**Background**

We look after pastures for livestock farms, and we build and maintain our own field machines. After grazing, a paddock is left with ungrazed tufts and bare soil. Treating the whole paddock by tractor wastes fuel, seed and a driver's day. We need an autonomous pasture mulcher with a seeder, ten a year, watched by one operator within radio range.

**Goals**

- Follow a planned route by corrected satellite position. Recognise tufts and bare soil in passing, mulch the first and reseed the second.
- Work at 1 m/s and move between paddocks at 2.5 m/s.
- Cut at least 1,150 mm in one pass, at heights settable from 35 to 60 mm.
- Carry 20 kg of grass seed and sow 20 kg/ha in rows at most 100 mm apart.
- Let the seeder come off in the field without tools, leaving a working mower.
- Work four hours away from the mains; refuelling on site is allowed.

**Constraints**

- Width 1,400 mm at most, for gates and our trailer; length 3,300 mm; dry mass 800 kg.
- Turn within a circle of 5 m, measured over the outermost points.
- Climb a 20 % slope on wet grass, and hold there when stopped.
- Keep both front wheels on the ground with one of them 120 mm higher than the other.
- Emergency stops at the front, at the rear and by radio, in two channels (ISO 13849-1, category 3). They stop travel, blades and seeding.
- Hold back thrown stones ahead of and behind the blades.
- Work in chaff, dust and showers, up to 35 °C.
- Carry a survey antenna with a 5/8 inch, 11 thread under open sky.
- Blades are changed in the field with hand tools.

**Design reasoning**

**What the pasture asks of the machine**

I start from a budget of 630 kg dry. The pieces now add up to about 700 kg, an estimate until it is weighed. With seed, fuel and oil I reckon with 750 kg, or 7.4 kN. A 20 % slope takes 1.45 kN and rolling on grass about 0.75 kN, so the wheels must push with 2.2 kN. The front axle carries less than half the weight. I use 3.7 kN, and three times that over bumps.

**Power without a mains socket**

1. *Diesel, not battery.* Rotor and travel need about 18 kW, so four hours take 72 kWh. At 0.15 kWh/kg that is 480 kg of battery, some 340 kg more than engine and pumps, and breaks the 800 kg limit. I take a 33 kW diesel giving 105 N m at 3,000 rpm.
2. *Hydraulic drives.* Hoses follow a deck that rises and an axle that rocks. The 19 cm³ rotor pump at its 250 bar relief takes 19 × 250 / 20π = 76 N m, or 84 with losses, so a blocked rotor alone can't stall the engine. The controller is to slow travel as soon as the rotor falls below 2,700 rpm, a tenth under its running speed; the sensor for that isn't in the model yet.
3. *Rear wheel motors.* Each gives 600 N m rated at a 255 mm tyre radius. The slope needs 2.2 kN × 0.255 / 2 = 280 N m. Their spring-applied brakes hold the machine when oil pressure is gone.

**Where the mower goes**

4. *Between the axles.* A deck 530 mm long ahead of the front wheels would, at the same wheelbase, stretch the machine from 2.94 to about 3.5 m, over the limit. The price is that the front tyres press down some grass before it is cut.
5. *The frame* is two 8 mm S355 plates, 560 mm apart over their outsides, arched over the deck. Behind the deck's middle they are 198 mm deep: 11 kN × 0.70 m / (2 × 8 × 198² / 6) gives about 75 MPa. The holes for the rear rockshaft, nearer the axle, raise it to about 90.
6. *Steered front axle, not castors.* Across a 20 % slope, castors leave the rear wheels to hold the nose with a pull difference of 3.7 kN × 0.196 × 1.35 / 1.11 = 0.88 kN, out of grip that the climb needs.
7. *The axle rocks* 9° each way on a 25 mm pin: 960 × sin 9° = 150 mm between the wheels.

**Steering to 68°**

8. One through-rod cylinder moves a tie rod, and a short link turns each wheel. A standing tyre needs about 0.8 × 1,840 N × 125 mm / √8 = 65 N m. At full lock both wheels together ask for 1.5 kN at the rod, against 3.8 kN rated.
9. The inner wheel meets a welded stop at 68°, before the links straighten. The outer then stands at 47°, 5° more than true rolling asks.
10. The rod is 45 mm thick because it takes the links' side load. With the outer wheel jammed at lock, 4.6 kN becomes 10.4 kN sideways, 320 mm from the gland: 370 MPa. Hence tempered steel.

**1,300 mm of cut in 1,400 mm of width**

11. *Belt drive.* A motor on the rotor's end would stand about 140 mm outside the side plate. Instead it lies inboard above the deck and drives three narrow V-belts in a case 53 mm deep. The deck sits 23 mm to the left to make room.
12. *Rotor.* Thirty-two flails swing in pairs on sixteen bolts, 81 mm apart. Each pair sweeps about 85 mm, so no strip stays uncut, though the middle of a pair cuts about 30 mm higher than its tips. At 3,000 rpm the tips run at 39 m/s. The turns of the stations balance force and couple in each half. The 88.9 × 5 tube first bends at about 120 Hz, against 50 Hz running speed.
13. *Blades* are hardened 42CrMo4, bevelled on both edges so that they can be turned round. A bolt and lock nut hold each pair.
14. *Lift.* Two rockshafts with equal arms keep the deck level. Raised, 119 kg on a 361 mm arm needs 4.3 kN at the 100 mm lever; the 40 mm ram gives 6.3 kN at 50 bar.
15. *Cutting height* comes from the rear roller, whose arms bolt on in four positions: the tips clear the ground by 28, 38, 55 or 71 mm. The lowest needs the height pin drawn.

**Sowing only where it is bare**

16. *Fifteen metered outlets at 90 mm.* A spinning disc is simpler, but wind and seed weight decide where it throws. A stepper turns all fifteen cell wheels through a 2:1 belt.
17. *The stainless hopper* holds about 54 l above the metering units; 20 kg at 0.4 kg/l needs 50.
18. *Coupling.* Two saddles drop over an A-frame, and a sprung pin locks them. One plug carries all leads. A bridging plug then closes the stop circuit, so the mower runs alone.

**Eyes, brain and stop**

19. The laser scanner looks down from a boom, 0.82 m ahead of the nearest blade once the deck is down. The antenna stands on the hoop, the guidance electronics in an open aluminium cage over the front.
20. The buttons on console, mast, A-frame and hopper, and the radio, are to open both channels of a safety relay. It is to cut fuel, valves, brake release and the seeder's motor.

**Making ten a year**

- Plates and covers: laser cut, bent or rolled, and welded. No tooling, so shapes stay flat or singly curved wherever possible.
- Tubes: sawn; hoop, bumper, arches and carrier arms are then bent. Sleeves are welded in where clamping bolts cross the main tubes, so that the walls don't crush.
- Pins, stubs, pulleys: turned. Pivot tube and kingpin housings are bored, and links and rockshafts reamed, after welding, because welds draw the bores in.
- Cell wheels and metering housings: printed in PA12.
- Bought: engine, pumps, motors, cylinders, valves, cooler, wheels, bearings, belts, sensors and controllers.

**Assembly and service**

1. Weld and coat the frame. Fit valves, battery, engine, pumps, cooler and wheel motors.
2. Bolt on the rear arches and seeder carriers, then fit the rockshafts and lift ram.
3. Build the front axle with its steering and pin it in.
4. Build the deck. The rotor enters from below through a slot in the right side plate, which a bolted tongue shuts. Lift the deck in and pin it.
5. Fit tanks, console, covers, cage, mast, seeder and rear wheels.

Hoses are to run inside the frame, with loops to axle and deck; they have yet to be drawn. For service a pin locks the deck up, and a screw tensions the rotor belts.

**Check against the brief**

- Route following, telling tufts from bare soil, and radio range: to be tested.
- Cut 1,300 mm: met. Heights 28 to 71 mm at the blades' tips, in four steps; but the middle of a pair leaves 28 + 30 = 58 mm at the lowest, so 35 mm across the full width is missed until the blades are flatter or their paths overlap.
- Travel 3 m/s by the drives' rating: not shown. For 2.5 m/s the wheels must turn at 94 rpm; pump flow and motor displacement have to be set against that.
- Treating single tufts at 1 m/s: to be tested. The scanner gives 0.8 s. With the ram sinking at 30 mm/s the fully raised deck would need 35 / 30 = 1.2 s, good for about 0.7 m/s only. So the lift's throttle lets it sink at 60 mm/s: 35 / 60 = 0.6 s leaves 0.2 s to recognise the tuft; whether that is enough, and how hard the roller then lands, is to be tested. If it isn't, the machine must drive slower or carry the deck lower.
- Seed 20 kg: met for seed of 0.37 kg/l or more, with the hopper full to the brim; lighter seed needs a larger one. Rows 90 mm: met. Sowing rate: to be tested.
- Seeder off without tools: met, but it needs two people.
- Four hours: met with refills. About 13 l of fuel lasts 13 / (33 × 0.3) = 1.3 hours at the engine's full power.
- Width 1,400 mm: reached as drawn, with nothing to spare for welding tolerances, so it stays open: runners, belt case and seeder must come in by that much, and each machine must be measured. Length 2.94 m: met. Mass about 700 kg: to be weighed.
- Turning circle 4.3 m by geometry: to be tested, as unpowered front wheels slide on wet grass.
- Slope: torque met; grip and the brakes' hold to be tested. The climb asks for a grip of up to 2.2 / 3.7 = 0.6 at the rear wheels, more than wet grass can be relied on to give, so more weight on them or driven front wheels must be settled before release.
- Front wheels 150 mm apart in height: met.
- Stops at the front, at the rear and by radio: placed as drawn. Their two channels aren't shown: the circuit must be drawn up and checked for single faults. The console's button stands 1.5 m behind the machine's front end, so the mast carries one 0.3 m behind it. The hopper's button comes off with the seeder, so the A-frame carries one that stays; with the seeder on, the low beam hides it and the hopper's serves. It sits only 0.36 m above the ground, so one must stoop for it; whether it is reached fast enough is to be tested. Category 3 and the rotor's run-down time are to be tested, and all four buttons must be proved before any machine goes out.
- Thrown stones: rubber flaps front and rear, to be tested. The front one ends 38 mm above the tips' lowest point, so stones can pass under it; it must reach lower.
- Chaff, showers, heat: to be tested. The laptops on the cage are for standstill only.
- Antenna thread: met; open sky once the laptops are off.
- Blade change: spanners are enough, but reaching the bolts under the raised deck, with 156 mm between tips and ground, is to be tested.

Other weak spots: the raised roller clears the ground by 118 mm, but only by 85 in its lowest position. Seed falls 265 mm in the wind, and nothing presses it in: longer pipe ends and a press roller or harrow must be added.

design.py (build123d, millimetres) builds the pieces and their assembly, and ends with product, the parts list, where each made piece names the folder of its shop programs. Part 1 of 7:

FILE: design.py
"""Autonomous pasture mulcher with seeder. +x is the rear, -y the left side; the origin is on the ground under the rear axle."""
import math
from contextlib import contextmanager

from build123d import *
from build123d.topology import SkipClean


def sin(degrees):
    return math.sin(math.radians(degrees))


def cos(degrees):
    return math.cos(math.radians(degrees))


def tan(degrees):
    return math.tan(math.radians(degrees))


def polar(radius, degrees, centre=(0, 0)):
    return centre[0] + radius * cos(degrees), centre[1] + radius * sin(degrees)


def between(a, b, share):
    return a[0] + (b[0] - a[0]) * share, a[1] + (b[1] - a[1]) * share


X, Y, Z = Vector(1, 0, 0), Vector(0, 1, 0), Vector(0, 0, 1)
SIDES = (-1, 1)  # left, right
CLEAR = {3: 3.4, 4: 4.5, 5: 5.5, 6: 6.6, 8: 9, 10: 11, 12: 13.5, 16: 17}  # clearance holes
PITCH = {3: 0.5, 4: 0.7, 5: 0.8, 6: 1, 8: 1.25, 10: 1.5, 12: 1.75, 16: 2, 20: 2.5}
LEAD_IN = 0.5
HOUSING_FIT, SHAFT_FIT = 0.012, 0.012  # interference of bearing rings on the diameter: M7 and k5
SLEEVES, SLEEVE_PLAY = {6: (10, 7), 10: (16, 11)}, 0.2  # welded in where a bolt crosses a tube: diameter and bore
SLEEVE_HOLE = {size: d + SLEEVE_PLAY for size, (d, _) in SLEEVES.items()}

# ---- running gear
WHEELBASE = 1350
REAR_R, REAR_Y, REAR_HALF_WIDTH = 255, 555, 125  # 20x10.00-10
CARCASS_R, LUGS = 236, 18
RIM_R, RIM_FLANGE_R, RIM_HALF_WIDTH = 127, 142, 110
HUB_Y, HUB_PILOT, HUB_CIRCLE, RIM_DISC = 495, 75, 120, 5
FRONT_R, FRONT_Y, FRONT_HALF_WIDTH = 150, 480, 62  # 12x5.00-5
FRONT_RIM_R, FRONT_HUB_HALF = 63, 45
MOTOR_FACE_Y, MOTOR_BODY_D, MOTOR_FLANGE, MOTOR_FLANGE_T, MOTOR_BOLTS = 417, 150, 180, 12, 136
MOTOR_TUBE_D, MOTOR_TUBE_WALL = 168, 5

# ---- frame
PLATE, FRAME_Y, CLEARANCE = 8, 280, 150
INNER_Y = FRAME_Y - PLATE
NOSE_X, NOSE_Z, TAIL_X, TAIL_Z = -1395, 487, 445, 290
COVER_X, COVER_Z, COVER_SLOPE, SKIN = -1085, 690, 4.5, 1.5
COVER = Pos(COVER_X, 0, COVER_Z) * Rot(0, -COVER_SLOPE, 0)  # the top face of the front cover
HOOP_X, HOOP_Y, HOOP_FOOT, HOOP_TOP, HOOP_TUBE, HOOP_BEND = -80, 370, 380, 897, 40, 210


def under_cover(x):
    return x, COVER_Z + (x - COVER_X) * tan(COVER_SLOPE) - SKIN / cos(COVER_SLOPE)


NOSE_JOINT_Z = 530
NOSE = [(NOSE_X, 580, 70), (-1250, 655, 250), under_cover(-1102)]
THROAT = [(-540, 532, 125), (-890, 507, 300), (-1065, 492, 300), (-1250, NOSE_Z, 300)]  # the lower edge over the deck
FRAME_SIDE = [(NOSE_X, NOSE_Z, 8), *NOSE, under_cover(-610), (HOOP_X + 20, 700, 10), (HOOP_X + 20, 390, 30), (125, 390, 50), (125, TAIL_Z, 30),
              (TAIL_X, TAIL_Z), (TAIL_X, 215, 20), (385, CLEARANCE, 20), (-215, CLEARANCE, 30), (-340, 322, 40), (-490, 322, 15), *THROAT]
EDGE_W, EDGE_T, EDGE_RISE = 12, 4, 5  # a flat bar stiffens nose and lower edge; its middle lies so far above that edge
EDGE_LINE = [(-1110, 683), (-1249, 652, 250), (NOSE_X + 3, 578, 67), (NOSE_X + 3, NOSE_Z + EDGE_RISE, 10),
             *((x, z + EDGE_RISE, r) for x, z, r in THROAT[:0:-1]), (-610, 527 + EDGE_RISE)]
FLOOR_Z, FLOOR_T, FLOOR_X = 160, 6, (-205, 375)
SHELF_Z, SHELF_T, SHELF_X, EARTH_AT = 469, 6, (-480, -105), (-330, -230)
DASH_Z, DASH_T, DASH_X = 684, 6, (-572, -280)
RADIATOR_X, RADIATOR_Y, RADIATOR_Z, CHANNEL_W = (412, 488), 309, (314, 724), 16
RADIATOR_STUBS = {"oil in": (19, 240, 338), "oil out": (19, -240, 338), "water out": (32, -190, 342), "water in": (32, 268, 696)}  # diameter, y, z
FAN_Z, FAN_R, FAN_GAP, SHROUD_X, SHROUD_T, STUB_X = 510, 165, 10, 360, 2, 335  # the engine moves on its mounts
SHROUD_SCREWS = [(s * (RADIATOR_Y - CHANNEL_W / 2), FAN_Z + k * 110) for s in SIDES for k in SIDES]
AIR_SEAL_X, AIR_SEAL_T, AIR_SEAL_W, AIR_SEAL_FOOT, AIR_SEAL_PROUD = 461, 25, 35, 12.5, 1.8  # cut wider than its gap: the shut door squeezes it by a quarter
CHEEK_X, CHEEK_T, CHEEK_TOP, BEARER_T = (387, 458), 8, 720, 12
BUFFER_D, BUFFER_L, BUFFERS = 30, 20, ((415, 345), (415, 690))  # they steady the cooler between the frame's cheeks
PAD_SIZE, PAD_X, PAD_Y, PAD_T = (36, 50), 438, 240, RADIATOR_Z[0] - TAIL_Z - BEARER_T  # it stands on two rubber pads on the bearer
CHEEK_Y = RADIATOR_Y + BUFFER_L + CHEEK_T
HOOP_WEB_Z = (REAR_R + math.sqrt((MOTOR_TUBE_D / 2) ** 2 - (HOOP_X + PLATE / 2) ** 2), 600)  # it stands on the motor tube
BUMPER_SLOPE, BUMPER_W, BUMPER_H, BUMPER_BEND, BUMPER_FRONT, BUMPER_REAR = 8, 40, 50, 200, -135, 310
BUMPER = Pos(262, 0, 207) * Rot(0, -BUMPER_SLOPE, 0)  # the bumper's middle plane
STAYS_U, STAY_TUBE = (-105, 68), 40
ARCH_TUBE, ARCH_BEND, ARCH_CENTRE, ARCH_Y = 35, 350, (10, 342), 372.5
ARCH_ANGLE = 90 - BUMPER_SLOPE
ARCH_PLATE_T, ARCH_BOLTS, ARCH_FOOT_L, ARCH_GUSSET_H = 3, ((368, 656), (362, 727)), 72, 36  # the arches are bolted to hoop and bumper
ARCH_START = ARCH_CENTRE[0] - HOOP_X - HOOP_TUBE / 2 - ARCH_PLATE_T
ARCH_END = polar(ARCH_BEND, BUMPER_SLOPE, ARCH_CENTRE)
ARCH_U, _, ARCH_RISE = Plane(BUMPER).to_local_coords(Vector(ARCH_END[0], 0, ARCH_END[1]))
ARCH_LEG = ARCH_RISE - BUMPER_H / 2 - ARCH_PLATE_T
TAB_W, TAB_L, TAB_T, TAB_HOLE = 24, 36, 6, 24
BRIDGE_X, BRIDGE_W, BRIDGE_T, BRIDGE_TOP, BRIDGE_BOLT_Z, BRIDGE_BOLTS = -247, 50, 6, 812, 675, 26
BRIDGE_PLATE_T, CLEANER_X, CLEANER_Z, CLEANER_BOLTS_Y = 4, -170, 742, (-20, 80)
CLEANER_D, CLEANER_Y, CLEANER_OUTLET, INTAKE_D, INTAKE_Y = 130, (-100, 175), 90, 50, 30  # its wide body lies under the bridge plate
NAME_PLATE = (-1322, 522)

# ---- front axle and steering
AXLE_Z, BEAM_H, BEAM_W, BEAM_T, WEB_X = 400, 60, 56, 5, 22.5
SWING = 9  # degrees each way: 150 between the wheels
PIVOT_D, PIVOT_TUBE_D, PIVOT_TUBE_L, PIVOT_GAP, PIVOT_NOSE_R = 25, 38, 70.6, 74, 24
STOP_T, PIVOT_ROOF_T = 12, 6
AXLE_PIN_L, AXLE_PIN_FLATS, AXLE_PIN_HEAD, AXLE_PIN_TAIL, AXLE_PIN_OUTLET = PIVOT_GAP + 2 * PLATE, 36, 10, 28, 55  # its grease comes out between the bushes
AXLE_PIN_R, AXLE_PIN_RELIEF, KEEPER_H = PIVOT_D / 2 - 0.01, 5, 12  # a keeper lies against one flat of the head
GREASE_WAY, GREASE_OUTLET, GREASE_PAST, NIPPLE_THREAD = 5, 3, 3, 9  # a pin is drilled from its head to just past a cross hole, and tapped M6
KING_HOUSING_D, KING_FOOT, KING_HOUSING_L = 65, 356, 104
KING_BEARING, KING_BEARINGS_Z = (35, 55, 14), (364, 433)  # two 32907 taper roller bearings, back to back
KING_D, KING_SEAT, KING_WIDTH = KING_BEARING[0], KING_BEARING[1] - HOUSING_FIT / 2, KING_BEARING[2]  # K7, bored after welding
KING_COLLAR_D, KING_BORE, KING_SEAL_W, PIN_WASHER_T = 40, 50, 7, 5  # the seal's lip runs on the collar
FORK_Y, FORK_T, FORK_TOP, FORK_HALF, FORK_BEND = 70, 10, 342, 44, 15
RING_D, RING_Z, RING_LEG = 16, 312, 16
ARM_T, STEER_ARM, STEER_ARM_ANGLE, ARM_HUB_R, ARM_EYE_R = 12, 85, 40, 36, 24
LOCK = 68  # the inner wheel meets its stop, with arm and link 34 degrees short of a straight line; the outer wheel then stands at 47
RACK_BACK, RACK_Z, RACK_PIN_Y = 150, 390, 400
BARREL_HALF, BARREL_D, BARREL_BORE, GLAND_L, STEER_STROKE = 180, 65, 55, 40, 210
ROD_HALF, ROD_D = 350, 45  # as on a lift truck's axle, the thick rod and its long glands take the links' side load
GLAND_Y, BARREL_FOOT, BARREL_FOOT_T, BARREL_BOLTS, FOOT_SLOT = BARREL_HALF - GLAND_L / 2, 35, 14, 46, 2
ROD_LUG_W, ROD_LUG_T, SHIM_T = 56, 15, 2  # shims are peeled to take up what the welded lugs leave
LINK_SLEEVE_D, LINK_SLEEVE_BORE, LINK_SLEEVE_L, LINK_BAR_H, LINK_BAR_T = 34, 23, 44, 35, 10
ARM_PIN = polar(STEER_ARM, STEER_ARM_ANGLE, (0, FRONT_Y))
DECK_PIN_L, PIN_FLATS, PIN_HEAD = 17, 30, 8
PIN_R, PIN_TAIL, PIN_RELIEF = 9.98, 31, 4  # the journal, the M16 end from the shoulder, and the thread's run-out
LINK_PIN_L, COLLAR_FLATS, COLLAR_H, LINK_TAIL, PIN_HOLE = 54, 36, 6, 41, 35  # a lock nut draws the wide collar down on its plate
LINK_L = math.dist(ARM_PIN, (RACK_BACK, RACK_PIN_Y))
LOCKED_PIN = polar(STEER_ARM, STEER_ARM_ANGLE - LOCK, (0, FRONT_Y))
RACK_TRAVEL = round(RACK_PIN_Y - LOCKED_PIN[1] + math.sqrt(LINK_L ** 2 - (RACK_BACK - LOCKED_PIN[0]) ** 2), 2)
LOCK_STOP_L, LOCK_STOP_H, LOCK_STOP_ALONG = 60, 26, 36  # it hangs under the beam and meets the arm's edge so far along it
LOCK_STOP_HEADING = STEER_ARM_ANGLE - LOCK - math.degrees(math.acos((ARM_HUB_R - ARM_EYE_R) / STEER_ARM))
LOCK_STOP = polar(LOCK_STOP_ALONG, LOCK_STOP_HEADING + 90, polar(ARM_HUB_R, LOCK_STOP_HEADING, (0, FRONT_Y)))
SENSOR_BACK, SENSOR_BOLTS_Y, TIE_BACK, FEELER_BACK, LEVER_Z, LEVER_T = 75, 14, 200, 270, 303, 3
EYE_Y, REFLECTOR_Z = 400, 402

# ---- deck lift
ROCKSHAFTS = ((-1230, 563), (-911, 548))
ROCK_FLANGE_TURN, ROCK_BOLT_R, ROCK_HOLE = (180, 90), 71.5 / 2, 51.2  # pressed flange bearings PFT204: the hole fits the rear cup, so that the plate backs it
ROCK_D, ROCK_HALF, ROCK_PIN_D, ROCK_PIN_L, ROCK_PIN_Y, ROCK_CROSS_Y = 40, 269, 20, 90, 210, 225
ROCK_SEAT, ROCK_SEAT_Y = ROCK_PIN_D + 0.04, ROCK_PIN_Y - 2  # reamed 20 F8 once the arms are welded on
LIFT_ARM, LIFT_KNEE, LIFT_ARM_W, LIFT_ARM_T, LIFT_ARM_Y = (361, -108), (200, -16), 44, 15, 251
LIFT = 20  # degrees from raised to the roller on the ground
LEVER_R, LEVER_LEAN, CLEVIS_GAP = 100, 10, 34
RAM_PIN = polar(LEVER_R, 90 + LEVER_LEAN, ROCKSHAFTS[1])
RAM_CLOSED, RAM_STROKE, RAM_ROD_D, RAM_TUBE_X, RAM_TUBE = 225, 40, 25, -605, 60
RAM_BASE_X = RAM_PIN[0] + RAM_CLOSED + RAM_STROKE  # the raised deck is the end of the stroke
RAM_STROKE_USED = 2 * LEVER_R * sin(LEVER_LEAN)
HEIGHT_PIN_D, PIN_BLOCK_T, HEIGHT_SETTINGS = 16, 20, ((150, LIFT), (182, 15), (214, 11))  # along the arm, and the drop it allows
KNEE_ANGLE = math.degrees(math.atan2(LIFT_KNEE[1], LIFT_KNEE[0]))
HEIGHT_HOLES = [polar((LIFT_ARM_W + HEIGHT_PIN_D) / 2, KNEE_ANGLE - drop - 90, polar(r, KNEE_ANGLE - drop, ROCKSHAFTS[0])) for r, drop in HEIGHT_SETTINGS]
SHIN_ANGLE = math.degrees(math.atan2(LIFT_ARM[1] - LIFT_KNEE[1], LIFT_ARM[0] - LIFT_KNEE[0]))
FRONT_KNEE = (ROCKSHAFTS[0][0] + LIFT_KNEE[0], ROCKSHAFTS[0][1] + LIFT_KNEE[1])
LOCK_HOLE = polar((LIFT_ARM_W + HEIGHT_PIN_D) / 2 + 1, SHIN_ANGLE - 90, polar(110, SHIN_ANGLE, FRONT_KNEE))  # here the pin locks the deck up for service
DECK_PINS = [(x + LIFT_ARM[0], z + LIFT_ARM[1]) for x, z in ROCKSHAFTS]

# ---- deck and rotor
DECK_Y, DECK_HALF, DECK_SIDE_T, SHELL_T = -23, 659, 6, 3  # the belt case takes the rest of the width
SHELL = [(-995, 300), (-995, 358, 7), (-650, 437, 125), (-520, 308, 4), (-488, 293, 7), (-464, 256)]
SOLE = [(-995, 250, 60), (-958, 135, 75), (-520, 135, 105), (-478, 255, 40)]
SKID = [between(SOLE[0], SOLE[1], 0.15), *SOLE[1:3], between(SOLE[2], SOLE[3], 0.75)]
SKID_BOLTS, SKID_W, RUNNER_W, RUNNER_T = [(-966, 222), (-738, 160), (-510, 216)], 18, 17, 5
RUNNER_GAP = 1  # the roller's arm swings past the runner
RIB_Y = LIFT_ARM_Y - (DECK_PIN_L + PLATE) / 2
RIB = [(-912, 350), (-893, 485, 24), (-843, 485, 24), (-818, 420, 25), (-700, 462, 140), (-605, 418, 30), (-575, 470, 22), (-520, 470, 22), (-512, 280)]
FLAP_T, FLAP_ABOVE, FLAP_BELOW, CLAMP_W, CLAMP_T = 5, 14, 128, 24, 3
FLAP_BOLTS_Y = [125 * k for k in range(-5, 6)]
ROTOR, ROTOR_D, ROTOR_WALL, ROTOR_HALF = (-709, 280), 88.9, 5, 623
ROTOR_BEARING, ROTOR_HOUSING_D, ROTOR_HOUSING_L, ROTOR_LIP, ROTOR_SEAT = (25, 52, 18), 84, DECK_HALF - ROTOR_HALF, 11, 52.01  # 2205-2RS in an H7 seat
ROTOR_NOSE_D, ROTOR_LAP, ROTOR_GAP = 76, 15, 3  # the tube laps each housing's nose: a labyrinth, packed with grease, that keeps twine and grit out
ROTOR_SEAL, STUB_DISC_T, HOUSING_THREAD, HOUSING_DRILL = (32, 47, 7), 14, 16.5, 19.5  # behind it a shaft seal runs on the stub's shoulder
ROTOR_RING_L, ROTOR_FLOAT = ROTOR_HOUSING_L - ROTOR_LIP - ROTOR_BEARING[2], 2  # a ring fixes the drive side; the idle side floats each way
CLIP_T, CLIP_GROOVE, CLIP_SLOT = 1.2, 23.9, 1.3  # DIN 471 for a 25 shaft
ROTOR_BOLTS = [polar(32.5, 45 + 90 * k) for k in range(4)]
ROTOR_SLOT, ROTOR_HOLE, SLOT_STRAP = 26, 33, (68, 22)  # a bolted tongue shuts the slot that lets the rotor in
SLOT_BOLTS = [(ROTOR[0] + s * 24, 189) for s in SIDES]
STUB_SHOULDER, STUB_END = ROTOR_LIP, 80  # from the housing's nose
CLIP_AT = STUB_SHOULDER + ROTOR_FLOAT + ROTOR_BEARING[2]
STATIONS, STATION_PITCH = 16, 81  # 1300 working width
STATION_TURNS = [90 * k + 180 * (k // 4) + 225 * (k // 8) for k in range(STATIONS)]  # each eight leave no force and no couple
FLAIL_R, FLAIL_W, FLAIL_T, FLAIL_SHANK, FLAIL_FLARE, FLAIL_ANGLE = 64, 34, 4, 26, 51.5, 50
FLAIL_BEVEL, FLAIL_LAND, FLAIL_BEVEL_START, FLAIL_BUSH_D, LUG_GAP, LUG_T = 30, 0.8, 10, 14, 9, 6
BELT_SPAN, BELT_LEAN, ROTOR_PULLEY_D, MOTOR_PULLEY_D = 252, 110, 140, 175  # three XPZ 1000 carry 25 kW
MOTOR_TRAVEL, SHAFT_SLOT = (-15, 25), 36  # to slip the belts on, and to take them up
SLIDE_T, SLIDE_HALF, SLIDE_FOOT, SLIDE_HEAD = 8, 70, -62, 100  # the motor stands on a slide that covers its slots
JACK_AT, JACK_IN, JACK_W, JACK_H, JACK_T = 130, 32, 50, 50, 12  # a screw in a welded lug draws the slide up
PULLEY_Y, PULLEY_W, PULLEY_HUB, GROOVES = 651, 40, 30, (8, 20, 32)
GROOVE_TOP, GROOVE_FLOOR, GROOVE_DEPTH = 9.7, 2.2, 11  # SPZ to ISO 4183
KEY_W, KEY_H, KEY_L, KEY_DEPTH = 8, 7, 22, 4  # DIN 6885
KEY_MIDDLE_Y = PULLEY_Y + 14
ROTOR_MOTOR = polar(BELT_SPAN, BELT_LEAN, ROTOR)
SAE_A_PILOT, SAE_A_BOLTS = 82.55, 106.4
CASE_R, CASE_MOTOR_R, CASE_H, CASE_T, CASE_BOLTS = 78, 98, 51, 2, ((112, -40), (112, 40))
CASE_SPAN = BELT_SPAN + MOTOR_TRAVEL[1]
ROLLER, ROLLER_WALL, ROLLER_HALF, ROLLER_PIVOT = (-563, 162), 3.2, 631, (-662, 184)
ROLLER_HEADING = math.degrees(math.atan2(ROLLER[1] - ROLLER_PIVOT[1], ROLLER[0] - ROLLER_PIVOT[0]))
ROLLER_ROWS = (51, 68)
ROLLER_HOLES = [polar(ROLLER_ROWS[row], angle, ROLLER_PIVOT) for row, angle in ((0, 11), (0, 31), (1, 17), (1, 1))]
ROLLER_TAPS = [polar(ROLLER_ROWS[row], angle, ROLLER_PIVOT) for row, angle in ((0, 11), (0, 51), (1, 11))]  # they pair off at 6, 0, -10 and -20 degrees
ROLLER_TAIL, ROLLER_STOP_R, ROLLER_RISE = 130, 12, 6.5  # a stop over the arm's tail keeps the roller 12 clear of the flails
ROLLER_STOP = polar(2 * ROLLER_STOP_R, ROLLER_HEADING + ROLLER_RISE + 90, polar(ROLLER_TAIL, ROLLER_HEADING + ROLLER_RISE, ROLLER_PIVOT))
ROLLER_FLOAT = 0.75  # at each end

# ---- tanks and covers
BODY_Y, SHOULDER_R, CREASE = 420, 100, 108
COVER_TRIM = [(-15, 5), (-15, -4), (42, -41, 10), (463, -166), (477, 5)]
TANK_X, TANK_Z, TANK_SLOPE, TANK_T, TANK_END_H = (-606, -128), 727, 2.5, 2, 162
TANK = Pos(TANK_X[0], 0, TANK_Z) * Rot(0, TANK_SLOPE, 0)  # the tanks' top face
TANK_BELLY = [(TANK_X[0], 561), (-505, 510, 200), (-440, 326, 5), (-332, 326, 5), (-283, 465, 290), (TANK_X[1], 540.3)]
TANK_EARS = {(-620, 690): (-585, 690), (-620, 580): (-585, 580), (-116, 670): (-150, 670), (-200, 478): (-225, 515), (-285, 372): (-335, 385)}  # bolt: root
TANK_PORTS, PORT_D, SPIGOT_FLANGE, SPIGOT_L = ((-385, 372), (-385, 420)), 26, 38, 36  # suction and leak oil return
SPIGOTS = {"Suction spigot": (32, 26), "Return spigot": (19, 15), "Fuel spigot": (8, 5)}  # the hose's bore and its own
OIL_BAFFLE = [(-455, 395), (-345, 395, 5), (-345, 560)]  # leak oil rises over it and sheds its air before it nears the suction port
DRAIN_X, DRAIN_D, DRAIN_L = -386, 24, 10
NECKS_U, NECK_Y, NECK_D, NECK_L, NECK_ABOVE, NECK_THREAD, NECK_PITCH = (103, 250), 330, 56, 28, 4, 50, 1.5
HOOD_X, HOOD_Y, HOOD_TOP, HOOD_SHOULDER, HOOD_R = (-57, 458), 390, (895, 772), (760, 705), 80
HOOD_EDGE_R = ARCH_BEND + ARCH_TUBE / 2 + 2.5
HOOD_WINDOW = [(16, 780, 12), (26, 873, 5), (92, 857, 5), (100, 836, 15), (196, 778, 8)]  # its sill stays clear of the roll
HOOD_SLOTS = [((165, 704), (174, 718)), ((209, 679), (234, 719)), ((254, 649), (311, 724)), ((291, 614), (395, 716)),
              ((325, 574), (440, 664)), ((352, 532), (436, 579)), ((382, 488), (431, 510))]
HOOD_TABS, SCREEN_TABS = (61, 17), (88, 62, 16)  # degrees round the arch
SCREEN_Y, SCREEN_HOLE, SCREEN_PITCH = 386, 6, 20
EXHAUST_X, EXHAUST_Y, EXHAUST_D, EXHAUST_TOP = 133, -110, 42, 880
GUARD_X, GUARD_Z, GUARD_T = 460, (305, 750), 2
GUARD_PLAN = [(GUARD_X, CHEEK_Y), (492, CHEEK_Y, 6), (552, 245, 6), (586, 90, 6)]
GUARD_HOLE, GUARD_PITCH, GUARD_FIELDS = 14, 18, ((392, 5), (496, 11), (692, 3))  # lowest row and rows of each field
HINGES_Z, HINGE_BOLTS = (385, 660), (24, 28)

# ---- mast and scanner
MAST_X, MAST_TUBE, MAST_Z, MAST_BOLTS_Z, MAST_LUG_T, MAST_CAP_T = -1465, 50, (440, 1006), (492, 527), 6, 6
ROOF_X, ROOF_SCREWS_Y, CAMERA_Z, CAMERA_SCREWS_Z, MAST_STOP_Z = (-1620, -1445), 11, 948, 16, 760
BOOM_TOP, BOOM_T, BOOM_H, BOOM_X = 553, 3, 78, (-1765, -1625, -1442)
SHIELD_X, SHIELD_D, SHIELD_T, SHIELD_GAP, TRAY_T, SHIELD_BOLTS_U = -1735, 285, 4, 25, 8, (-10, 70)
SHIELD_POSTS = [polar(115, angle) for angle in (70, 180, 290)]
SCANNER_U, SCANNER_BOLT_Y = 55, 42
SCANNER_BODY_H, SCANNER_BASE_H, WINDOW_U, WINDOW_R, WINDOW_RISE = 66, 16, (-45, -25), 70, 16  # the scan plane runs through the window, ahead of the sockets
SCANNER_SOCKETS, SCANNER_SOCKET_L = {"Ethernet": (12, -30), "supply": (36, -30)}, 10
SHIELD_CAP_D, SHIELD_CAP_T, SHIELD_CAP_U = 140, 6, 40
CAMERA_HEAD_D, CAMERA_HEAD_X, CAMERA_HEAD_Z = 56, (-34, -88), 12
SCANNER_BACK = SHIELD_X + SCANNER_U + 47
YOKE_T, YOKE_L, YOKE_Z, YOKE_SCREWS_Y = 2, 36, (478, 518), 18
YOKE_SCREWS = [(SCANNER_BACK + 22, sum(YOKE_Z) / 2 + s * 10) for s in SIDES]
CABLE_TIE_Z = 835
POST_D, POST_L, ANTENNA_THREAD, ANTENNA_PITCH = 22, 84, 15.875, 25.4 / 11  # 5/8-11 UNC survey mount

# ---- electronics cage and console
PROFILE, PROFILE_CORE, BOARD_T, SINK_D = 40, 6.8, 10, 13.5
CAGE_X, CAGE_Y, CAGE_TOP, CAGE_BOLT_Y = (-1080, -740), 310, 918, 240
CAGE_U = [(x - COVER_X + (BOARD_T + PROFILE / 2) * sin(COVER_SLOPE)) / cos(COVER_SLOPE) for x in CAGE_X]
CAGE_SPAN = CAGE_X[1] - CAGE_X[0] - PROFILE
RAIL_SCREWS = (-90, 90)
CORNER_PLATE, CORNER_T = 36, 3
UNITS = {"Guidance computer": [(240, -100, 150, 290, 125)], "Satellite receiver": [(98, -185, 105, 140, 72)], "Wireless router": [(78, 0, 70, 130, 140)],
         "Field controller": [(200, 175, 60, 170, 95), (280, 175, 60, 170, 95)], "Voltage converter": [(90, 185, 70, 130, 45)]}  # u, y, length, width, height
EAR, PLUG_PITCH, WHIP_AT = 7, 19, (-1088, -180)
CONSOLE, CONSOLE_Y, CONSOLE_T, CONSOLE_FOOT = [(-548, 0), (-495, 136), (-300, 118), (-300, 0)], (10, 260), 2, 20
PANEL_X, PANEL_Z, PANEL_SCREWS, STOP_X, STOP_Y = -398, 62, 152, -385, 50
PCB_L, PCB_W, PCB_T, PCB_HOLES, PCB_AT, STANDOFF_H = 150, 100, 1.6, (140, 90), (-415, 88), 10
GASKET_T, GASKET_SET, GASKET_LAP = 3, 2, 4  # the console is the valve board's sealed box: foam as cut and as squeezed
CONSOLE_Z = DASH_Z + DASH_T + GASKET_SET
LOOM_HOLE, LOOM_HOLE_D = (-512, 26), 28  # in the console's left end
GROMMET_LEADS = {name: (d, polar(8, 270 + 72 * k)) for k, (name, d) in enumerate({"left level": 4, "key": 4, "radio stop": 5, "radio": 5, "field bus": 5}.items())}  # each lead's diameter and hole
LOOM_X, LOOM_Y, LOOM_SLOT, LOOM_PITCH, ENTRY_W, ENTRY_H = -322, (30, 240), 20, 10.5, 30, 10  # the slot in the dash plate, and the frame that seals it
LOOM = {"left speed": 4, "board supply": 7, "right speed": 4, "stop": 5, "stop power": 8, "ahead": 4, "astern": 4, "pressure": 4, **{f"coil {k}": 4 for k in (1, 3, 5, 4, 2, 0)},
        "controller supply": 6, "relays": 5, "fuel": 4, "right level": 4, "engine": 5, "governor": 6}  # the leads that pass it, and their diameters
LOOM_LANES = {name: LOOM_Y[0] + 6 + LOOM_PITCH * k for k, name in enumerate(LOOM)}
ENTRY_SCREWS = [(LOOM_X, y + s * 7) for y, s in zip(LOOM_Y, SIDES)]
PCB_COILS_U, PCB_PLUGS_V = (-60, -46, -32, -18, 13, 27, 41, 55), 41  # pin 1 of each coil plug
PCB_PLUGS = {"supply": (-66, 31), "stop": (-48, -4.5), "fuel": (-36, -4.5), "bus": (-18, 41), "pressure": (12, 41), "levels": (29, 41), "speeds": (46, 41)}
ECU_AT, ECU_SIZE, RECEIVER_AT, RECEIVER_SIZE = (-430, 205), (85, 150, 45), (-465, -130), (100, 80, 40)
ECU_SOCKETS = 8
FUSES_AT, FUSES_SIZE, TERMINAL_Z, TERMINAL_L = (-352, -145), (70, 170, 50), 30, 14
FUSE_WAYS = {"minus": (18, 1, -72), "start": (14, 1, -49), "glow": (14, 1, -29), "controller": (22, 1, -5), "relays": (14, 1, 19), "board": (22, 1, 43), "plus": (18, 1, 70),
             "converter": (22, -1, -62), "key": (14, -1, 74)}  # booted M8 and M6 studs and 25 A plugs: diameter, rear or front face, place
CONVERTER_INLET = (-21, 0, 10)  # a 25 A plug: place and height
ISOLATOR_AT, ISOLATOR_D, ISOLATOR_SCREWS, ISOLATOR_FLANGE_T, ISOLATOR_STUDS, ISOLATOR_DROP = (-470, -238), 44, 60, 5, 22, 58  # its knob lies behind the left tank
SAFETY_AT, SAFETY_SIZE, SAFETY_SOCKETS = (-520, -90), (70, 100, 45), 3  # the safety relay hangs under the dash plate

# ---- engine bay
CRANK_Z, BELL_X, MOUNT_H, FOOT_T, SAE_B_BOLTS, SAE_B_PILOT = 350, -90, 40, 10, 146, 101.6
ENGINE_FEET = [(x, y) for x in (-50, 255) for y in (-185, 185)]
WATER_NECKS = {"water in": (212, 148, RADIATOR_STUBS["water in"][2]), "water out": (230, *RADIATOR_STUBS["water out"][1:])}  # thermostat and pump inlet, by the cooler's stub that each leads to
TURBO_X, COMPRESSOR_X, TURBINE_X = 20, 80, 180  # the turbocharger lies over the rocker cover, in line with the air cleaner's outlet
VALVE_AT, VALVE_BOLTS, FILTER_AT, FILTER_BOLTS = (-390, 140), 110, (-270, 155), 50  # the filter is flanged to the valve block
FITTING_L = 12
VALVE_PORTS = {"rotor out": (27, (-75, 36, 22)), "rotor back": (27, (-75, -8, 22)), "lift": (19, (-75, -42, 22)), "steer left": (19, (-75, -34, 62)), "steer right": (19, (-75, 0, 62)),
               "rotor pump": (27, (38, -55, 50)), "steering pump": (19, (-8, -55, 40)), "left brake": (19, (-50, -55, 64)), "right brake": (19, (-50, -55, 32))}  # G 1/2 and G 1/4: spanner size, place
MOTOR_PORTS, MOTOR_DRAIN = 38, (0, -28)  # a wheel motor's loop ports, each side of its brake port, and the rotor motor's case drain
PUMP_SIDE, INLET_Y, INLET_X, CASE_PORT = 55, -100, (-412, -318), (-258, 398)
BATTERY_AT, BATTERY_SIZE, BATTERY_POSTS = (-200, -125), (175, 242, 175), (-60, 95)
BATTERY_RODS = [(0, s * (BATTERY_SIZE[1] / 2 + 12)) for s in SIDES]

# ---- seeder
TUBE, TUBE_WALL, SEEDER_Y, SEEDER_X, SEEDER_Z, SEEDER_LOW_Z, SEEDER_FOOT = 35, 2, 694, (747.5, 988.5), 565.5, 362.5, 336
RAIL_Y, SEEDER_TOP, BRACE_RUN = SEEDER_Y - TUBE / 2, SEEDER_Z + TUBE / 2, 146
CARRIER_U, CARRIER_BOLTS_U, CARRIER_BEND, CARRIER_END, FOOT_BOLTS_X = (17, 332), (85, 154), 120, 735, (636, 718)
CARRIER_KINK = Plane(BUMPER).from_local_coords((CARRIER_U[1], 0, -(BUMPER_H + TUBE) / 2))
COUPLER_X, COUPLER_TUBE, COUPLER_Y, COUPLER_Z, LEG_FOOT, LEG_TOP = 710, 40, 355, 290, (324, 310), (PLATE / 2, 560)
LEG_ANGLE = math.degrees(math.atan2(LEG_TOP[1] - LEG_FOOT[1], LEG_FOOT[0] - LEG_TOP[0]))
SADDLE_T, SADDLE_L, SADDLE_LIP, SADDLE_PLAY = 4, 400, 32, 0.5  # the seeder hangs on the A-frame by two saddles
SADDLE_X = COUPLER_X - COUPLER_TUBE / 2 - SADDLE_PLAY - SADDLE_T
APEX_Z, APEX_T = LEG_TOP[1] + COUPLER_TUBE / 2 / cos(LEG_ANGLE), 10
LATCH_Z, LATCH_PIN, LATCH_STROKE, LATCH_BODY = 542, 8, 12, 16  # a sprung pin at the apex keeps it down
PLUG_AT, PLUG_SCREWS, PLUG_SIZE, PLUG_LEADS = (707, 390), 40, (36, 40), (12, 28)  # the seeder's socket on the spine
COUPLER_STOP, STOP_BRACKET_W, STOP_BRACKET_T = (624, -128, 356), 70, 4  # a stop button faces the rear inside the A-frame, clear of the seeder's low beam
DRAW_HOLE = (362, -10)  # in the bumper's plane
HOPPER, HOPPER_Y, HOPPER_END_T = [(750, 872), (783, 590), (958, 590), (985, 872)], 656, 2
HOPPER_BOLTS_X, HOPPER_BOLT_Y, LID_X, LID_H = (795, 948), RAIL_Y, (736, 997), 26
HOPPER_RIM, CATCH_Z, CATCH_PIN, CATCH_REACH, CATCH_STROKE = 20, 858.5, 5, 21, 10
SEED_SHAFT, SEED_HEX, OUTLETS, OUTLET_PITCH, OUTLET_X = (847, 628), 14, 15, 90, 828
CELL_D, CELL_W, METER_W, METER_TOP, METER_LAP, METER_SCREW_X = 56, 24, 66, 660, 6, 870
CELLS, CELL_R, CELL_L, CELL_ROWS = 24, 2, 9, 12
BRUSH_ANGLE, BRUSH_T, BRUSH_W, BRUSH_BACK, BRISTLES, SEED_RELIEF = 130, 4, 36, 8, 12, 3  # a brush strikes the cells off, and behind it the chamber widens
PIPE_D, PIPE_Z, SEED_BEARING_BOLTS = 20, (265, 585), 56
OUTLETS_Y = [OUTLET_PITCH * (k - (OUTLETS - 1) / 2) for k in range(OUTLETS)]
SPACING_TABS_Y, BAFFLE_SLOPE = (-585, 135, 585), 35
STEPPER, STEPPER_Y, NEMA_23, BELT_TAKE_UP = (SEED_SHAFT[0] + 164.5, SEED_SHAFT[1]), 667, 47.14, 2
SEED_BELT_Y, SEED_TEETH, STEPPER_BOLTS_Y, GUARD_BOLTS_X = 685, (32, 16), (615, 645), (850, 895)  # HTD 5M
SEED_GUARD = [(802, 586), (802, 668, 6), (1050, 668, 6), (1050, 579, 6), (1009, 579)]
BOX_Z, BOX_SCREWS, STOP_BOX_Y, JUNCTION_Y, DRIVER_Y, DRIVER_Z = 752, 40, -590, 450, -270, 640
FINGERS, FINGER_X, FINGER_W, FINGER_Z, HOLDER_Z, ANGLE_X, ANGLE_SCREWS_Z = 5, 812, 22, 656, (732, 764), 928, (720, 755)


# ================================================================ sketch helpers
def rounded(corners, closed=True):
    """Edges through the corners (u, v) or (u, v, radius)."""
    points, turns = [Vector(c[0], c[1]) for c in corners], []
    for k, (corner, p) in enumerate(zip(corners, points)):
        if len(corner) == 2 or not closed and k in (0, len(points) - 1):
            turns.append((p, p))
            continue
        a, b = (points[k - 1] - p).normalized(), (points[(k + 1) % len(points)] - p).normalized()
        half, r = a.get_angle(b) / 2, corner[2]
        turns.append((p + a * (r / tan(half)), p + (a + b).normalized() * (r / sin(half) - r), p + b * (r / tan(half))))
    edges = []
    for turn, following in zip(turns, turns[1:] + turns[:1] * closed):
        edges += [Edge.make_three_point_arc(*turn)] if len(turn) == 3 else []
        edges += [Edge.make_line(turn[-1], following[0])] if (following[0] - turn[-1]).length > 1e-6 else []
    return Wire(edges)


def outline(corners):
    face = Face(rounded(corners))
    return face if face.normal_at().Z > 0 else -face


def strip(corners, t):
    """The section of a bent sheet: it lies t to the left of the line through the corners."""
    points, other = [Vector(c[0], c[1]) for c in corners], []
    ways = [(b - a).normalized() for a, b in zip(points, points[1:])]
    for corner, p, a, b in zip(corners, points, ways[:1] + ways, ways + ways[-1:]):
        q = p + Z.cross(a + b) * (t / (1 + a.dot(b)))
        other.append((q.X, q.Y, corner[2] - math.copysign(1, a.cross(b).Z) * t) if len(corner) == 3 else (q.X, q.Y))
    return outline([*corners, *other[::-1]])


def both_sides(half):
    """Corners of a half outline at u > 0, followed by their mirror images."""
    return [*half, *[(-c[0], *c[1:]) for c in half[::-1] if c[0]]]


def holes(d, spots):
    with Locations(*spots):
        Circle(d / 2, mode=Mode.SUBTRACT)


def lobes(r, spots):
    with Locations(*spots):
        Circle(r)


def lever_outline(a, ra, b, rb):
    """Two circles and their common tangents."""
    heading = math.degrees(math.atan2(b[1] - a[1], b[0] - a[0]))
    open_by = math.degrees(math.acos((ra - rb) / math.dist(a, b)))
    p, q = [polar(ra, heading + t, a) for t in (open_by, 180, -open_by)], [polar(rb, heading + t, b) for t in (-open_by, 0, open_by)]
    return Face(Wire([Edge.make_three_point_arc(*p), Edge.make_line(p[2], q[0]), Edge.make_three_point_arc(*q), Edge.make_line(q[2], p[0])]))


def hexagon(flats, centre=(0, 0), turn=0):
    return Wire.make_polygon([polar(flats / math.sqrt(3), turn + 60 * k, centre) for k in range(6)])


def box_section(w, h, wall):
    """Hollow section with an outside corner radius of twice its wall."""
    ring = [rounded([(sx * (w / 2 - d), sy * (h / 2 - d), 2 * wall - d) for sx, sy in ((1, 1), (-1, 1), (-1, -1), (1, -1))]) for d in (0, wall)]
    return Face(ring[0], ring[1:])


def tube_section(d, bore):
    return Face(Wire.make_circle(d / 2), [Wire.make_circle(bore / 2)])


def profile_corners():
    """40 x 40 aluminium profile with four slots for M8 nuts."""
    half = PROFILE / 2
    side = [(half, -half + 2), (half, -4.1), (half - 4, -4.1), (half - 4, -10), (half - 7, -10), (half - 12, -5),
            (half - 12, 5), (half - 7, 10), (half - 4, 10), (half - 4, 4.1), (half, 4.1), (half, half - 2)]
    return [(round(u * cos(a) - v * sin(a), 6), round(u * sin(a) + v * cos(a), 6)) for a in (0, 90, 180, 270) for u, v in side]


def profile_section():
    return Face(Wire.make_polygon(profile_corners()), [Wire.make_circle(PROFILE_CORE / 2)])


def lathe(corners):
    """A half section (radius, z) to revolve about z."""
    return Plane.XZ * outline(corners)


def facing(at, way, x=None):
    """A place whose own z points along way."""
    return Location(Plane(origin=tuple(at), x_dir=x, z_dir=way))


def boss(d, at, way, length, mode=Mode.ADD):
    add(Solid.make_cylinder(d / 2, length, Plane(origin=at, z_dir=way)), mode=mode)


def drill(d, spots, way, depth, point=None):
    """Holes from each spot along way; point: the diameter of the drill whose cone ends a blind hole."""
    tools = []
    for at in spots:
        tools.append(Solid.make_cylinder(d / 2, depth, Plane(origin=at, z_dir=way)))
        if point:
            tools.append(Solid.make_cone(point / 2, 0, point / 2 / tan(59), Plane(origin=Vector(at) + way * depth, z_dir=way)))
    add(tools, mode=Mode.SUBTRACT)


def block(x, y, z, radius=0, mode=Mode.ADD):
    """A box between the limits, its upright edges rounded."""
    corners = [(x[i], y[j], radius) if radius else (x[i], y[j]) for i, j in ((0, 0), (1, 0), (1, 1), (0, 1))]
    add(Solid.extrude(outline(corners).moved(Pos(0, 0, z[0])), Z * (z[1] - z[0])), mode=mode)


def mitre(z, angle, keep):
    """A saw cut through the axis at z that rises by angle toward +x."""
    split(bisect_by=Plane(origin=(0, 0, z), z_dir=(-sin(angle), 0, cos(angle))), keep=keep)


def sideways(face, reach=1000):
    """A side view outline, drawn right across the machine."""
    return Solid.extrude(Plane.XZ.offset(-reach) * face, -Y * 2 * reach)


def skin(faces, keep, t, cuts=()):
    """Sheet of thickness t under the faces, trimmed to keep; its edges stand square to it."""
    trimmed = Shell((Shell(faces) & keep).faces())
    trimmed = Shell(trimmed.cut(*cuts).faces()) if cuts else trimmed
    return Solid.thicken(trimmed, -t)


# ================================================================ frame
def rock_bolts(k):
    return [polar(ROCK_BOLT_R, ROCK_FLANGE_TURN[k] + 120 * n, ROCKSHAFTS[k]) for n in range(3)]


def make_frame_side():
    with BuildPart() as side:
        with BuildSketch(Plane.XZ):
            add(outline(FRAME_SIDE))
            holes(ROCK_HOLE, ROCKSHAFTS)
            holes(8, [*rock_bolts(0), *rock_bolts(1), *TANK_EARS])
            holes(6, pair((BRIDGE_X, BRIDGE_BOLT_Z), BRIDGE_BOLTS))
            holes(MOTOR_BODY_D + 6, [(0, REAR_R)])
            add(lever_outline(TANK_PORTS[0], SPIGOT_FLANGE / 2 + 6, TANK_PORTS[1], SPIGOT_FLANGE / 2 + 6), mode=Mode.SUBTRACT)
        extrude(amount=PLATE / 2, both=True)
    return side.part


def make_edge_flange():
    with BuildPart() as flange:
        path = Plane.XZ * rounded(EDGE_LINE, closed=False)
        with BuildSketch(Plane(path @ 0, x_dir=Y, z_dir=path % 0)):
            Rectangle(EDGE_W, EDGE_T)
        sweep(path=path)
    return flange.part


def make_pin_block():  # carries the height pin under the right frame side
    with BuildPart() as pin_block:
        with BuildSketch(Plane.XZ):
            add(outline([(-1155, 510), (-1135, 446, 20), (-925, 440, 20), (-912, 515)]))
            add(outline(FRAME_SIDE), mode=Mode.SUBTRACT)
            holes(HEIGHT_PIN_D + 0.2, [*HEIGHT_HOLES, LOCK_HOLE])
        extrude(amount=PIN_BLOCK_T / 2, both=True)
    return pin_block.part


def make_floor():
    with BuildPart() as floor:
        with BuildSketch():
            with Locations((sum(FLOOR_X) / 2, 0)):
                Rectangle(FLOOR_X[1] - FLOOR_X[0], 2 * INNER_Y)
            with Locations((110, 0)):
                RectangleRounded(330, 260, 40, mode=Mode.SUBTRACT)  # the sump drains here
            holes(CLEAR[10], ENGINE_FEET)
        extrude(amount=FLOOR_T)
    return floor.part


def make_pivot_plate():
    top = NOSE_JOINT_Z - AXLE_Z
    with BuildPart() as plate:
        with BuildSketch(Plane.YZ):
            add(outline(both_sides([(0, -PIVOT_NOSE_R / cos(38), PIVOT_NOSE_R), (130, 71, 60), (INNER_Y, 92), (INNER_Y, top)])))
            holes(PIVOT_D + 0.1, [(0, 0)])
        extrude(amount=PLATE / 2, both=True)
    return plate.part


def make_pivot_roof():  # makes a box of the pivot plates
    with BuildPart() as roof:
        with BuildSketch():
            Rectangle(PIVOT_GAP, 2 * INNER_Y)
        extrude(amount=-PIVOT_ROOF_T)
    return roof.part


def make_nose_plate():
    with BuildPart() as nose:
        with BuildSketch(Plane.XZ):
            add(strip([(NOSE_X, NOSE_JOINT_Z), *NOSE], -3))
        extrude(amount=INNER_Y, both=True)
    return nose.part


def make_cage_bearer():
    with BuildPart() as bearer:
        with BuildSketch():
            Rectangle(44, 2 * INNER_Y)
            holes(8, [(0, s * CAGE_BOLT_Y) for s in SIDES])
        extrude(amount=-PLATE)
    return bearer.part


def make_ram_beam():
    with BuildPart() as beam:
        extrude(box_section(RAM_TUBE, RAM_TUBE, 4), INNER_Y, both=True)
    return beam.part


def make_ram_lug():
    root = RAM_TUBE_X - RAM_TUBE / 2 - RAM_BASE_X
    with BuildPart() as lug:
        with BuildSketch(Plane.XZ):
            add(outline([(root, -22), (root, 22), (-22, 22, 21), (-22, -22, 21)]))
            holes(20.1, [(0, 0)])
        extrude(amount=PLATE / 2, both=True)
    return lug.part


def pair(at, span):
    return [(at[0] + s * span / 2, at[1]) for s in SIDES]

def make_shelf():
    with BuildPart() as shelf:
        with BuildSketch():
            with Locations((sum(SHELF_X) / 2, 0)):
                Rectangle(SHELF_X[1] - SHELF_X[0], 2 * INNER_Y)
            holes(CLEAR[8], [*pair(VALVE_AT, VALVE_BOLTS), *pair(FILTER_AT, FILTER_BOLTS)])
            holes(6, [EARTH_AT, *((BATTERY_AT[0], BATTERY_AT[1] + y) for _, y in BATTERY_RODS)])
            with Locations((-390, -80)):
                RectangleRounded(110, 220, 25, mode=Mode.SUBTRACT)  # hoses pass here
        extrude(amount=SHELF_T)
    return shelf.part


def console_screws():
    return [(x, y) for x in (CONSOLE[0][0] - CONSOLE_FOOT + 9, CONSOLE[-1][0] + CONSOLE_FOOT - 9) for y in (CONSOLE_Y[0] + 25, CONSOLE_Y[1] - 25)]


def pcb_holes(at=(0, 0)):
    return [(at[0] + i * PCB_HOLES[0] / 2, at[1] + j * PCB_HOLES[1] / 2) for i in (-1, 0, 1) for j in SIDES]


def fuse_screws():
    return [(FUSES_AT[0], FUSES_AT[1] + s * (FUSES_SIZE[1] / 2 + EAR)) for s in SIDES]


def safety_screws():
    return [(SAFETY_AT[0], SAFETY_AT[1] + s * (SAFETY_SIZE[1] / 2 + EAR)) for s in SIDES]


def make_dash_plate():
    with BuildPart() as plate:
        with BuildSketch():
            with Locations((sum(DASH_X) / 2, 0)):
                Rectangle(DASH_X[1] - DASH_X[0], 2 * INNER_Y)
            holes(6, console_screws())
            holes(3, pcb_holes(PCB_AT))
            holes(4, [*pair(ECU_AT, ECU_SIZE[1] + 2 * EAR), *pair(RECEIVER_AT, RECEIVER_SIZE[1] + 2 * EAR), *fuse_screws(), *safety_screws(), *ENTRY_SCREWS])
            holes(5, pair(ISOLATOR_AT, ISOLATOR_SCREWS))
            holes(ISOLATOR_D + 1, [ISOLATOR_AT])
            with Locations((LOOM_X, sum(LOOM_Y) / 2)):
                RectangleRounded(LOOM_SLOT, LOOM_Y[1] - LOOM_Y[0], 4, mode=Mode.SUBTRACT)
        extrude(amount=DASH_T)
    return plate.part


def make_radiator_bearer():
    with BuildPart() as bearer:
        with BuildSketch():
            with Locations((CHEEK_X[1], 0)):
                RectangleRounded(CHEEK_X[1] - CHEEK_X[0] + 6, 2 * (CHEEK_Y + PLATE), 4, align=(Align.MAX, Align.CENTER))
        extrude(amount=BEARER_T)
    return bearer.part


def make_motor_tube():
    with BuildPart() as tube:
        extrude(tube_section(MOTOR_TUBE_D, MOTOR_TUBE_D - 2 * MOTOR_TUBE_WALL), MOTOR_FACE_Y - MOTOR_FLANGE_T - FRAME_Y)
    return tube.part


def motor_bolts():
    return [(i * MOTOR_BOLTS / 2, j * MOTOR_BOLTS / 2) for i in SIDES for j in SIDES]


def make_motor_flange():
    with BuildPart() as flange:
        with BuildSketch():
            RectangleRounded(MOTOR_FLANGE, MOTOR_FLANGE, 22)
            holes(MOTOR_BODY_D + 0.6, [(0, 0)])
            holes(12, motor_bolts())
        extrude(amount=-MOTOR_FLANGE_T)
    return flange.part


def make_hoop_web():
    with BuildPart() as web:
        with BuildSketch(Plane.YZ):
            Rectangle(HOOP_Y - HOOP_TUBE / 2 - FRAME_Y, HOOP_WEB_Z[1] - HOOP_WEB_Z[0])
        extrude(amount=PLATE / 2, both=True)
    return web.part


def make_hoop():
    rise = HOOP_TOP - HOOP_TUBE / 2 - HOOP_FOOT
    with BuildPart() as hoop:
        path = Plane.YZ * rounded([(-HOOP_Y, 0), (-HOOP_Y, rise, HOOP_BEND), (HOOP_Y, rise, HOOP_BEND), (HOOP_Y, 0)], closed=False)
        sweep(box_section(HOOP_TUBE, HOOP_TUBE, 3).moved(Pos(0, -HOOP_Y)), path)
        drill(SLEEVE_HOLE[6], [(HOOP_TUBE, s * y, z - HOOP_FOOT) for y, z in ARCH_BOLTS for s in SIDES], -X, 2 * HOOP_TUBE)
    return hoop.part


def make_bumper():
    with BuildPart() as bumper:
        path = rounded([(BUMPER_FRONT, -HOOP_Y), (BUMPER_REAR, -HOOP_Y, BUMPER_BEND), (BUMPER_REAR, HOOP_Y, BUMPER_BEND), (BUMPER_FRONT, HOOP_Y)], closed=False)
        sweep(Plane.YZ.offset(BUMPER_FRONT) * box_section(BUMPER_W, BUMPER_H, 3).moved(Pos(-HOOP_Y, 0)), path)
        drill(SLEEVE_HOLE[10], [(u, s * HOOP_Y, BUMPER_H) for u in CARRIER_BOLTS_U for s in SIDES], -Z, 2 * BUMPER_H)
    return bumper.part


def make_crush_sleeve(size, length):  # its welds lie in the chamfers and are dressed flush
    r, bore = (d / 2 for d in SLEEVES[size])
    c = (r - bore) / 2
    with BuildPart() as sleeve:
        revolve(lathe([(bore, 0), (r - c, 0), (r, -c), (r, c - length), (r - c, -length), (bore, -length)]), Axis.Z)
    return sleeve.part


def make_bumper_stay():
    with BuildPart() as stay:
        extrude(box_section(STAY_TUBE, STAY_TUBE, 3), HOOP_Y - BUMPER_W / 2 - FRAME_Y)
    return stay.part


def make_draw_lug():
    root = BUMPER_REAR + BUMPER_W / 2
    with BuildPart() as lug:
        with BuildSketch(Plane.XZ):
            add(outline([(root, 19), (root, -19), (DRAW_HOLE[0] + 18, -30, 14), (DRAW_HOLE[0] + 18, 10, 14)]))
            holes(CLEAR[10], [DRAW_HOLE])
        extrude(amount=PLATE / 2, both=True)
    return lug.part


def make_arch():
    corner = (ARCH_BEND * tan(ARCH_ANGLE / 2), ARCH_BEND, ARCH_BEND)
    foot = polar(ARCH_LEG, -ARCH_ANGLE, polar(ARCH_BEND, BUMPER_SLOPE))
    with BuildPart() as arch:
        path = Plane.XZ * rounded([(-ARCH_START, ARCH_BEND), corner, foot], closed=False)
        sweep(Plane.YZ.offset(-ARCH_START) * box_section(ARCH_TUBE, ARCH_TUBE, 3).moved(Pos(0, ARCH_BEND)), path)
    return arch.part


def make_arch_head():
    middle = (ARCH_Y, ARCH_CENTRE[1] + ARCH_BEND)
    with BuildPart() as head:
        with BuildSketch(Plane.YZ):
            with Locations(middle):
                RectangleRounded(ARCH_TUBE, ARCH_TUBE + 4, 4)
            add(lever_outline(ARCH_BOLTS[0], 13, ARCH_BOLTS[1], 13))
            holes(CLEAR[6], ARCH_BOLTS)
        extrude(amount=ARCH_PLATE_T / 2, both=True)
    return head.part


def make_arch_foot():
    with BuildPart() as foot:
        with BuildSketch():
            with Locations((ARCH_U - ARCH_TUBE / 2 - 1, 0)):
                RectangleRounded(ARCH_FOOT_L, BUMPER_W, 4, align=(Align.MIN, Align.CENTER))
            holes(CLEAR[10], [(CARRIER_BOLTS_U[1], 0)])
        extrude(amount=ARCH_PLATE_T)
    return foot.part


def make_arch_gusset():
    heel, toe = ARCH_U, ARCH_U + ARCH_FOOT_L - ARCH_TUBE / 2 - 5
    with BuildPart() as gusset:
        with BuildSketch(Plane.XZ):
            add(outline([(heel, 0), (toe, 0), (toe, 12, 8), (heel + ARCH_TUBE / 2 + 4, ARCH_GUSSET_H, 8), (heel, ARCH_GUSSET_H)]))
        extrude(amount=ARCH_PLATE_T / 2, both=True)
    return gusset.part


def make_tab():
    with BuildPart() as tab:
        with BuildSketch():
            add(outline([(0, -TAB_W / 2), (TAB_L, -TAB_W / 2, 10), (TAB_L, TAB_W / 2, 10), (0, TAB_W / 2)]))
            holes(6, [(TAB_HOLE, 0)])
        extrude(amount=-TAB_T)
    return tab.part


def make_antenna_post():
    r, neck = POST_D / 2, ANTENNA_THREAD / 2
    with BuildPart() as post:
        revolve(lathe([(0, 0), (r, 0), (r, POST_L), (6.2, POST_L), (6.2, POST_L + 5), (neck, POST_L + 5), (neck, POST_L + 15.5), (6.3, POST_L + 17), (0, POST_L + 17)]), Axis.Z)
    return post.part


def make_mast_lug():
    with BuildPart() as lug:
        with BuildSketch(Plane.XZ):
            add(outline([(NOSE_X - MAST_X, 462), (NOSE_X - MAST_X, NOSE_JOINT_Z - 2), (20, 544, 10), (-20, 544, 10), (-20, 474, 10)]))
            holes(CLEAR[10], [(0, z) for z in MAST_BOLTS_Z])
        extrude(amount=MAST_LUG_T / 2, both=True)
    return lug.part


def make_name_plate():
    with BuildPart() as plate:
        with BuildSketch():
            RectangleRounded(110, 46, 3)
        extrude(amount=1)
    return plate.part


def make_bridge():
    with BuildPart() as bridge:
        with BuildSketch(Plane.YZ):
            add(strip(both_sides([(INNER_Y, BRIDGE_BOLT_Z - 16), (INNER_Y, 716, 16), (135, BRIDGE_TOP, 16)]), BRIDGE_T))
        extrude(amount=BRIDGE_W / 2, both=True)
        drill(CLEAR[6], [(s * BRIDGE_BOLTS / 2, -FRAME_Y, BRIDGE_BOLT_Z) for s in SIDES], Y, 2 * FRAME_Y)
        drill(6, [(0, 0, BRIDGE_TOP)], -Z, BRIDGE_T)
    return bridge.part


def make_bridge_plate():
    with BuildPart() as plate:
        with BuildSketch():
            add(outline([(BRIDGE_X + 18, -110, 4), (-130, -110, 15), (-130, 110, 15), (BRIDGE_X + 18, 110, 4)]))
            holes(CLEAR[6], [(CLEANER_X, y) for y in CLEANER_BOLTS_Y])
        extrude(amount=BRIDGE_PLATE_T)
    return plate.part


def make_battery_strap():
    with BuildPart() as strap:
        with BuildSketch():
            RectangleRounded(24, BATTERY_SIZE[1] + 44, 5)
            holes(CLEAR[6], BATTERY_RODS)
        extrude(amount=5)
    return strap.part


def make_battery_tray():
    with BuildPart() as tray:
        with BuildSketch():
            RectangleRounded(BATTERY_SIZE[0] + 13, BATTERY_SIZE[1] + 44, 6)
            RectangleRounded(BATTERY_SIZE[0] + 0.6, BATTERY_SIZE[1] + 0.6, 6, mode=Mode.SUBTRACT)
            holes(CLEAR[6], BATTERY_RODS)
        extrude(amount=5)
    return tray.part


# ================================================================ tanks, covers and guards
def tank_top(x, below=0):
    return x, TANK_Z - (x - TANK_X[0]) * tan(TANK_SLOPE) - below / cos(TANK_SLOPE)


def make_tank_side():
    with BuildPart() as side:
        with BuildSketch(Plane.XZ):
            add(outline([*TANK_BELLY, tank_top(TANK_X[1], CREASE), tank_top(TANK_X[0], CREASE)]))
        extrude(amount=TANK_T / 2, both=True)
    return side.part
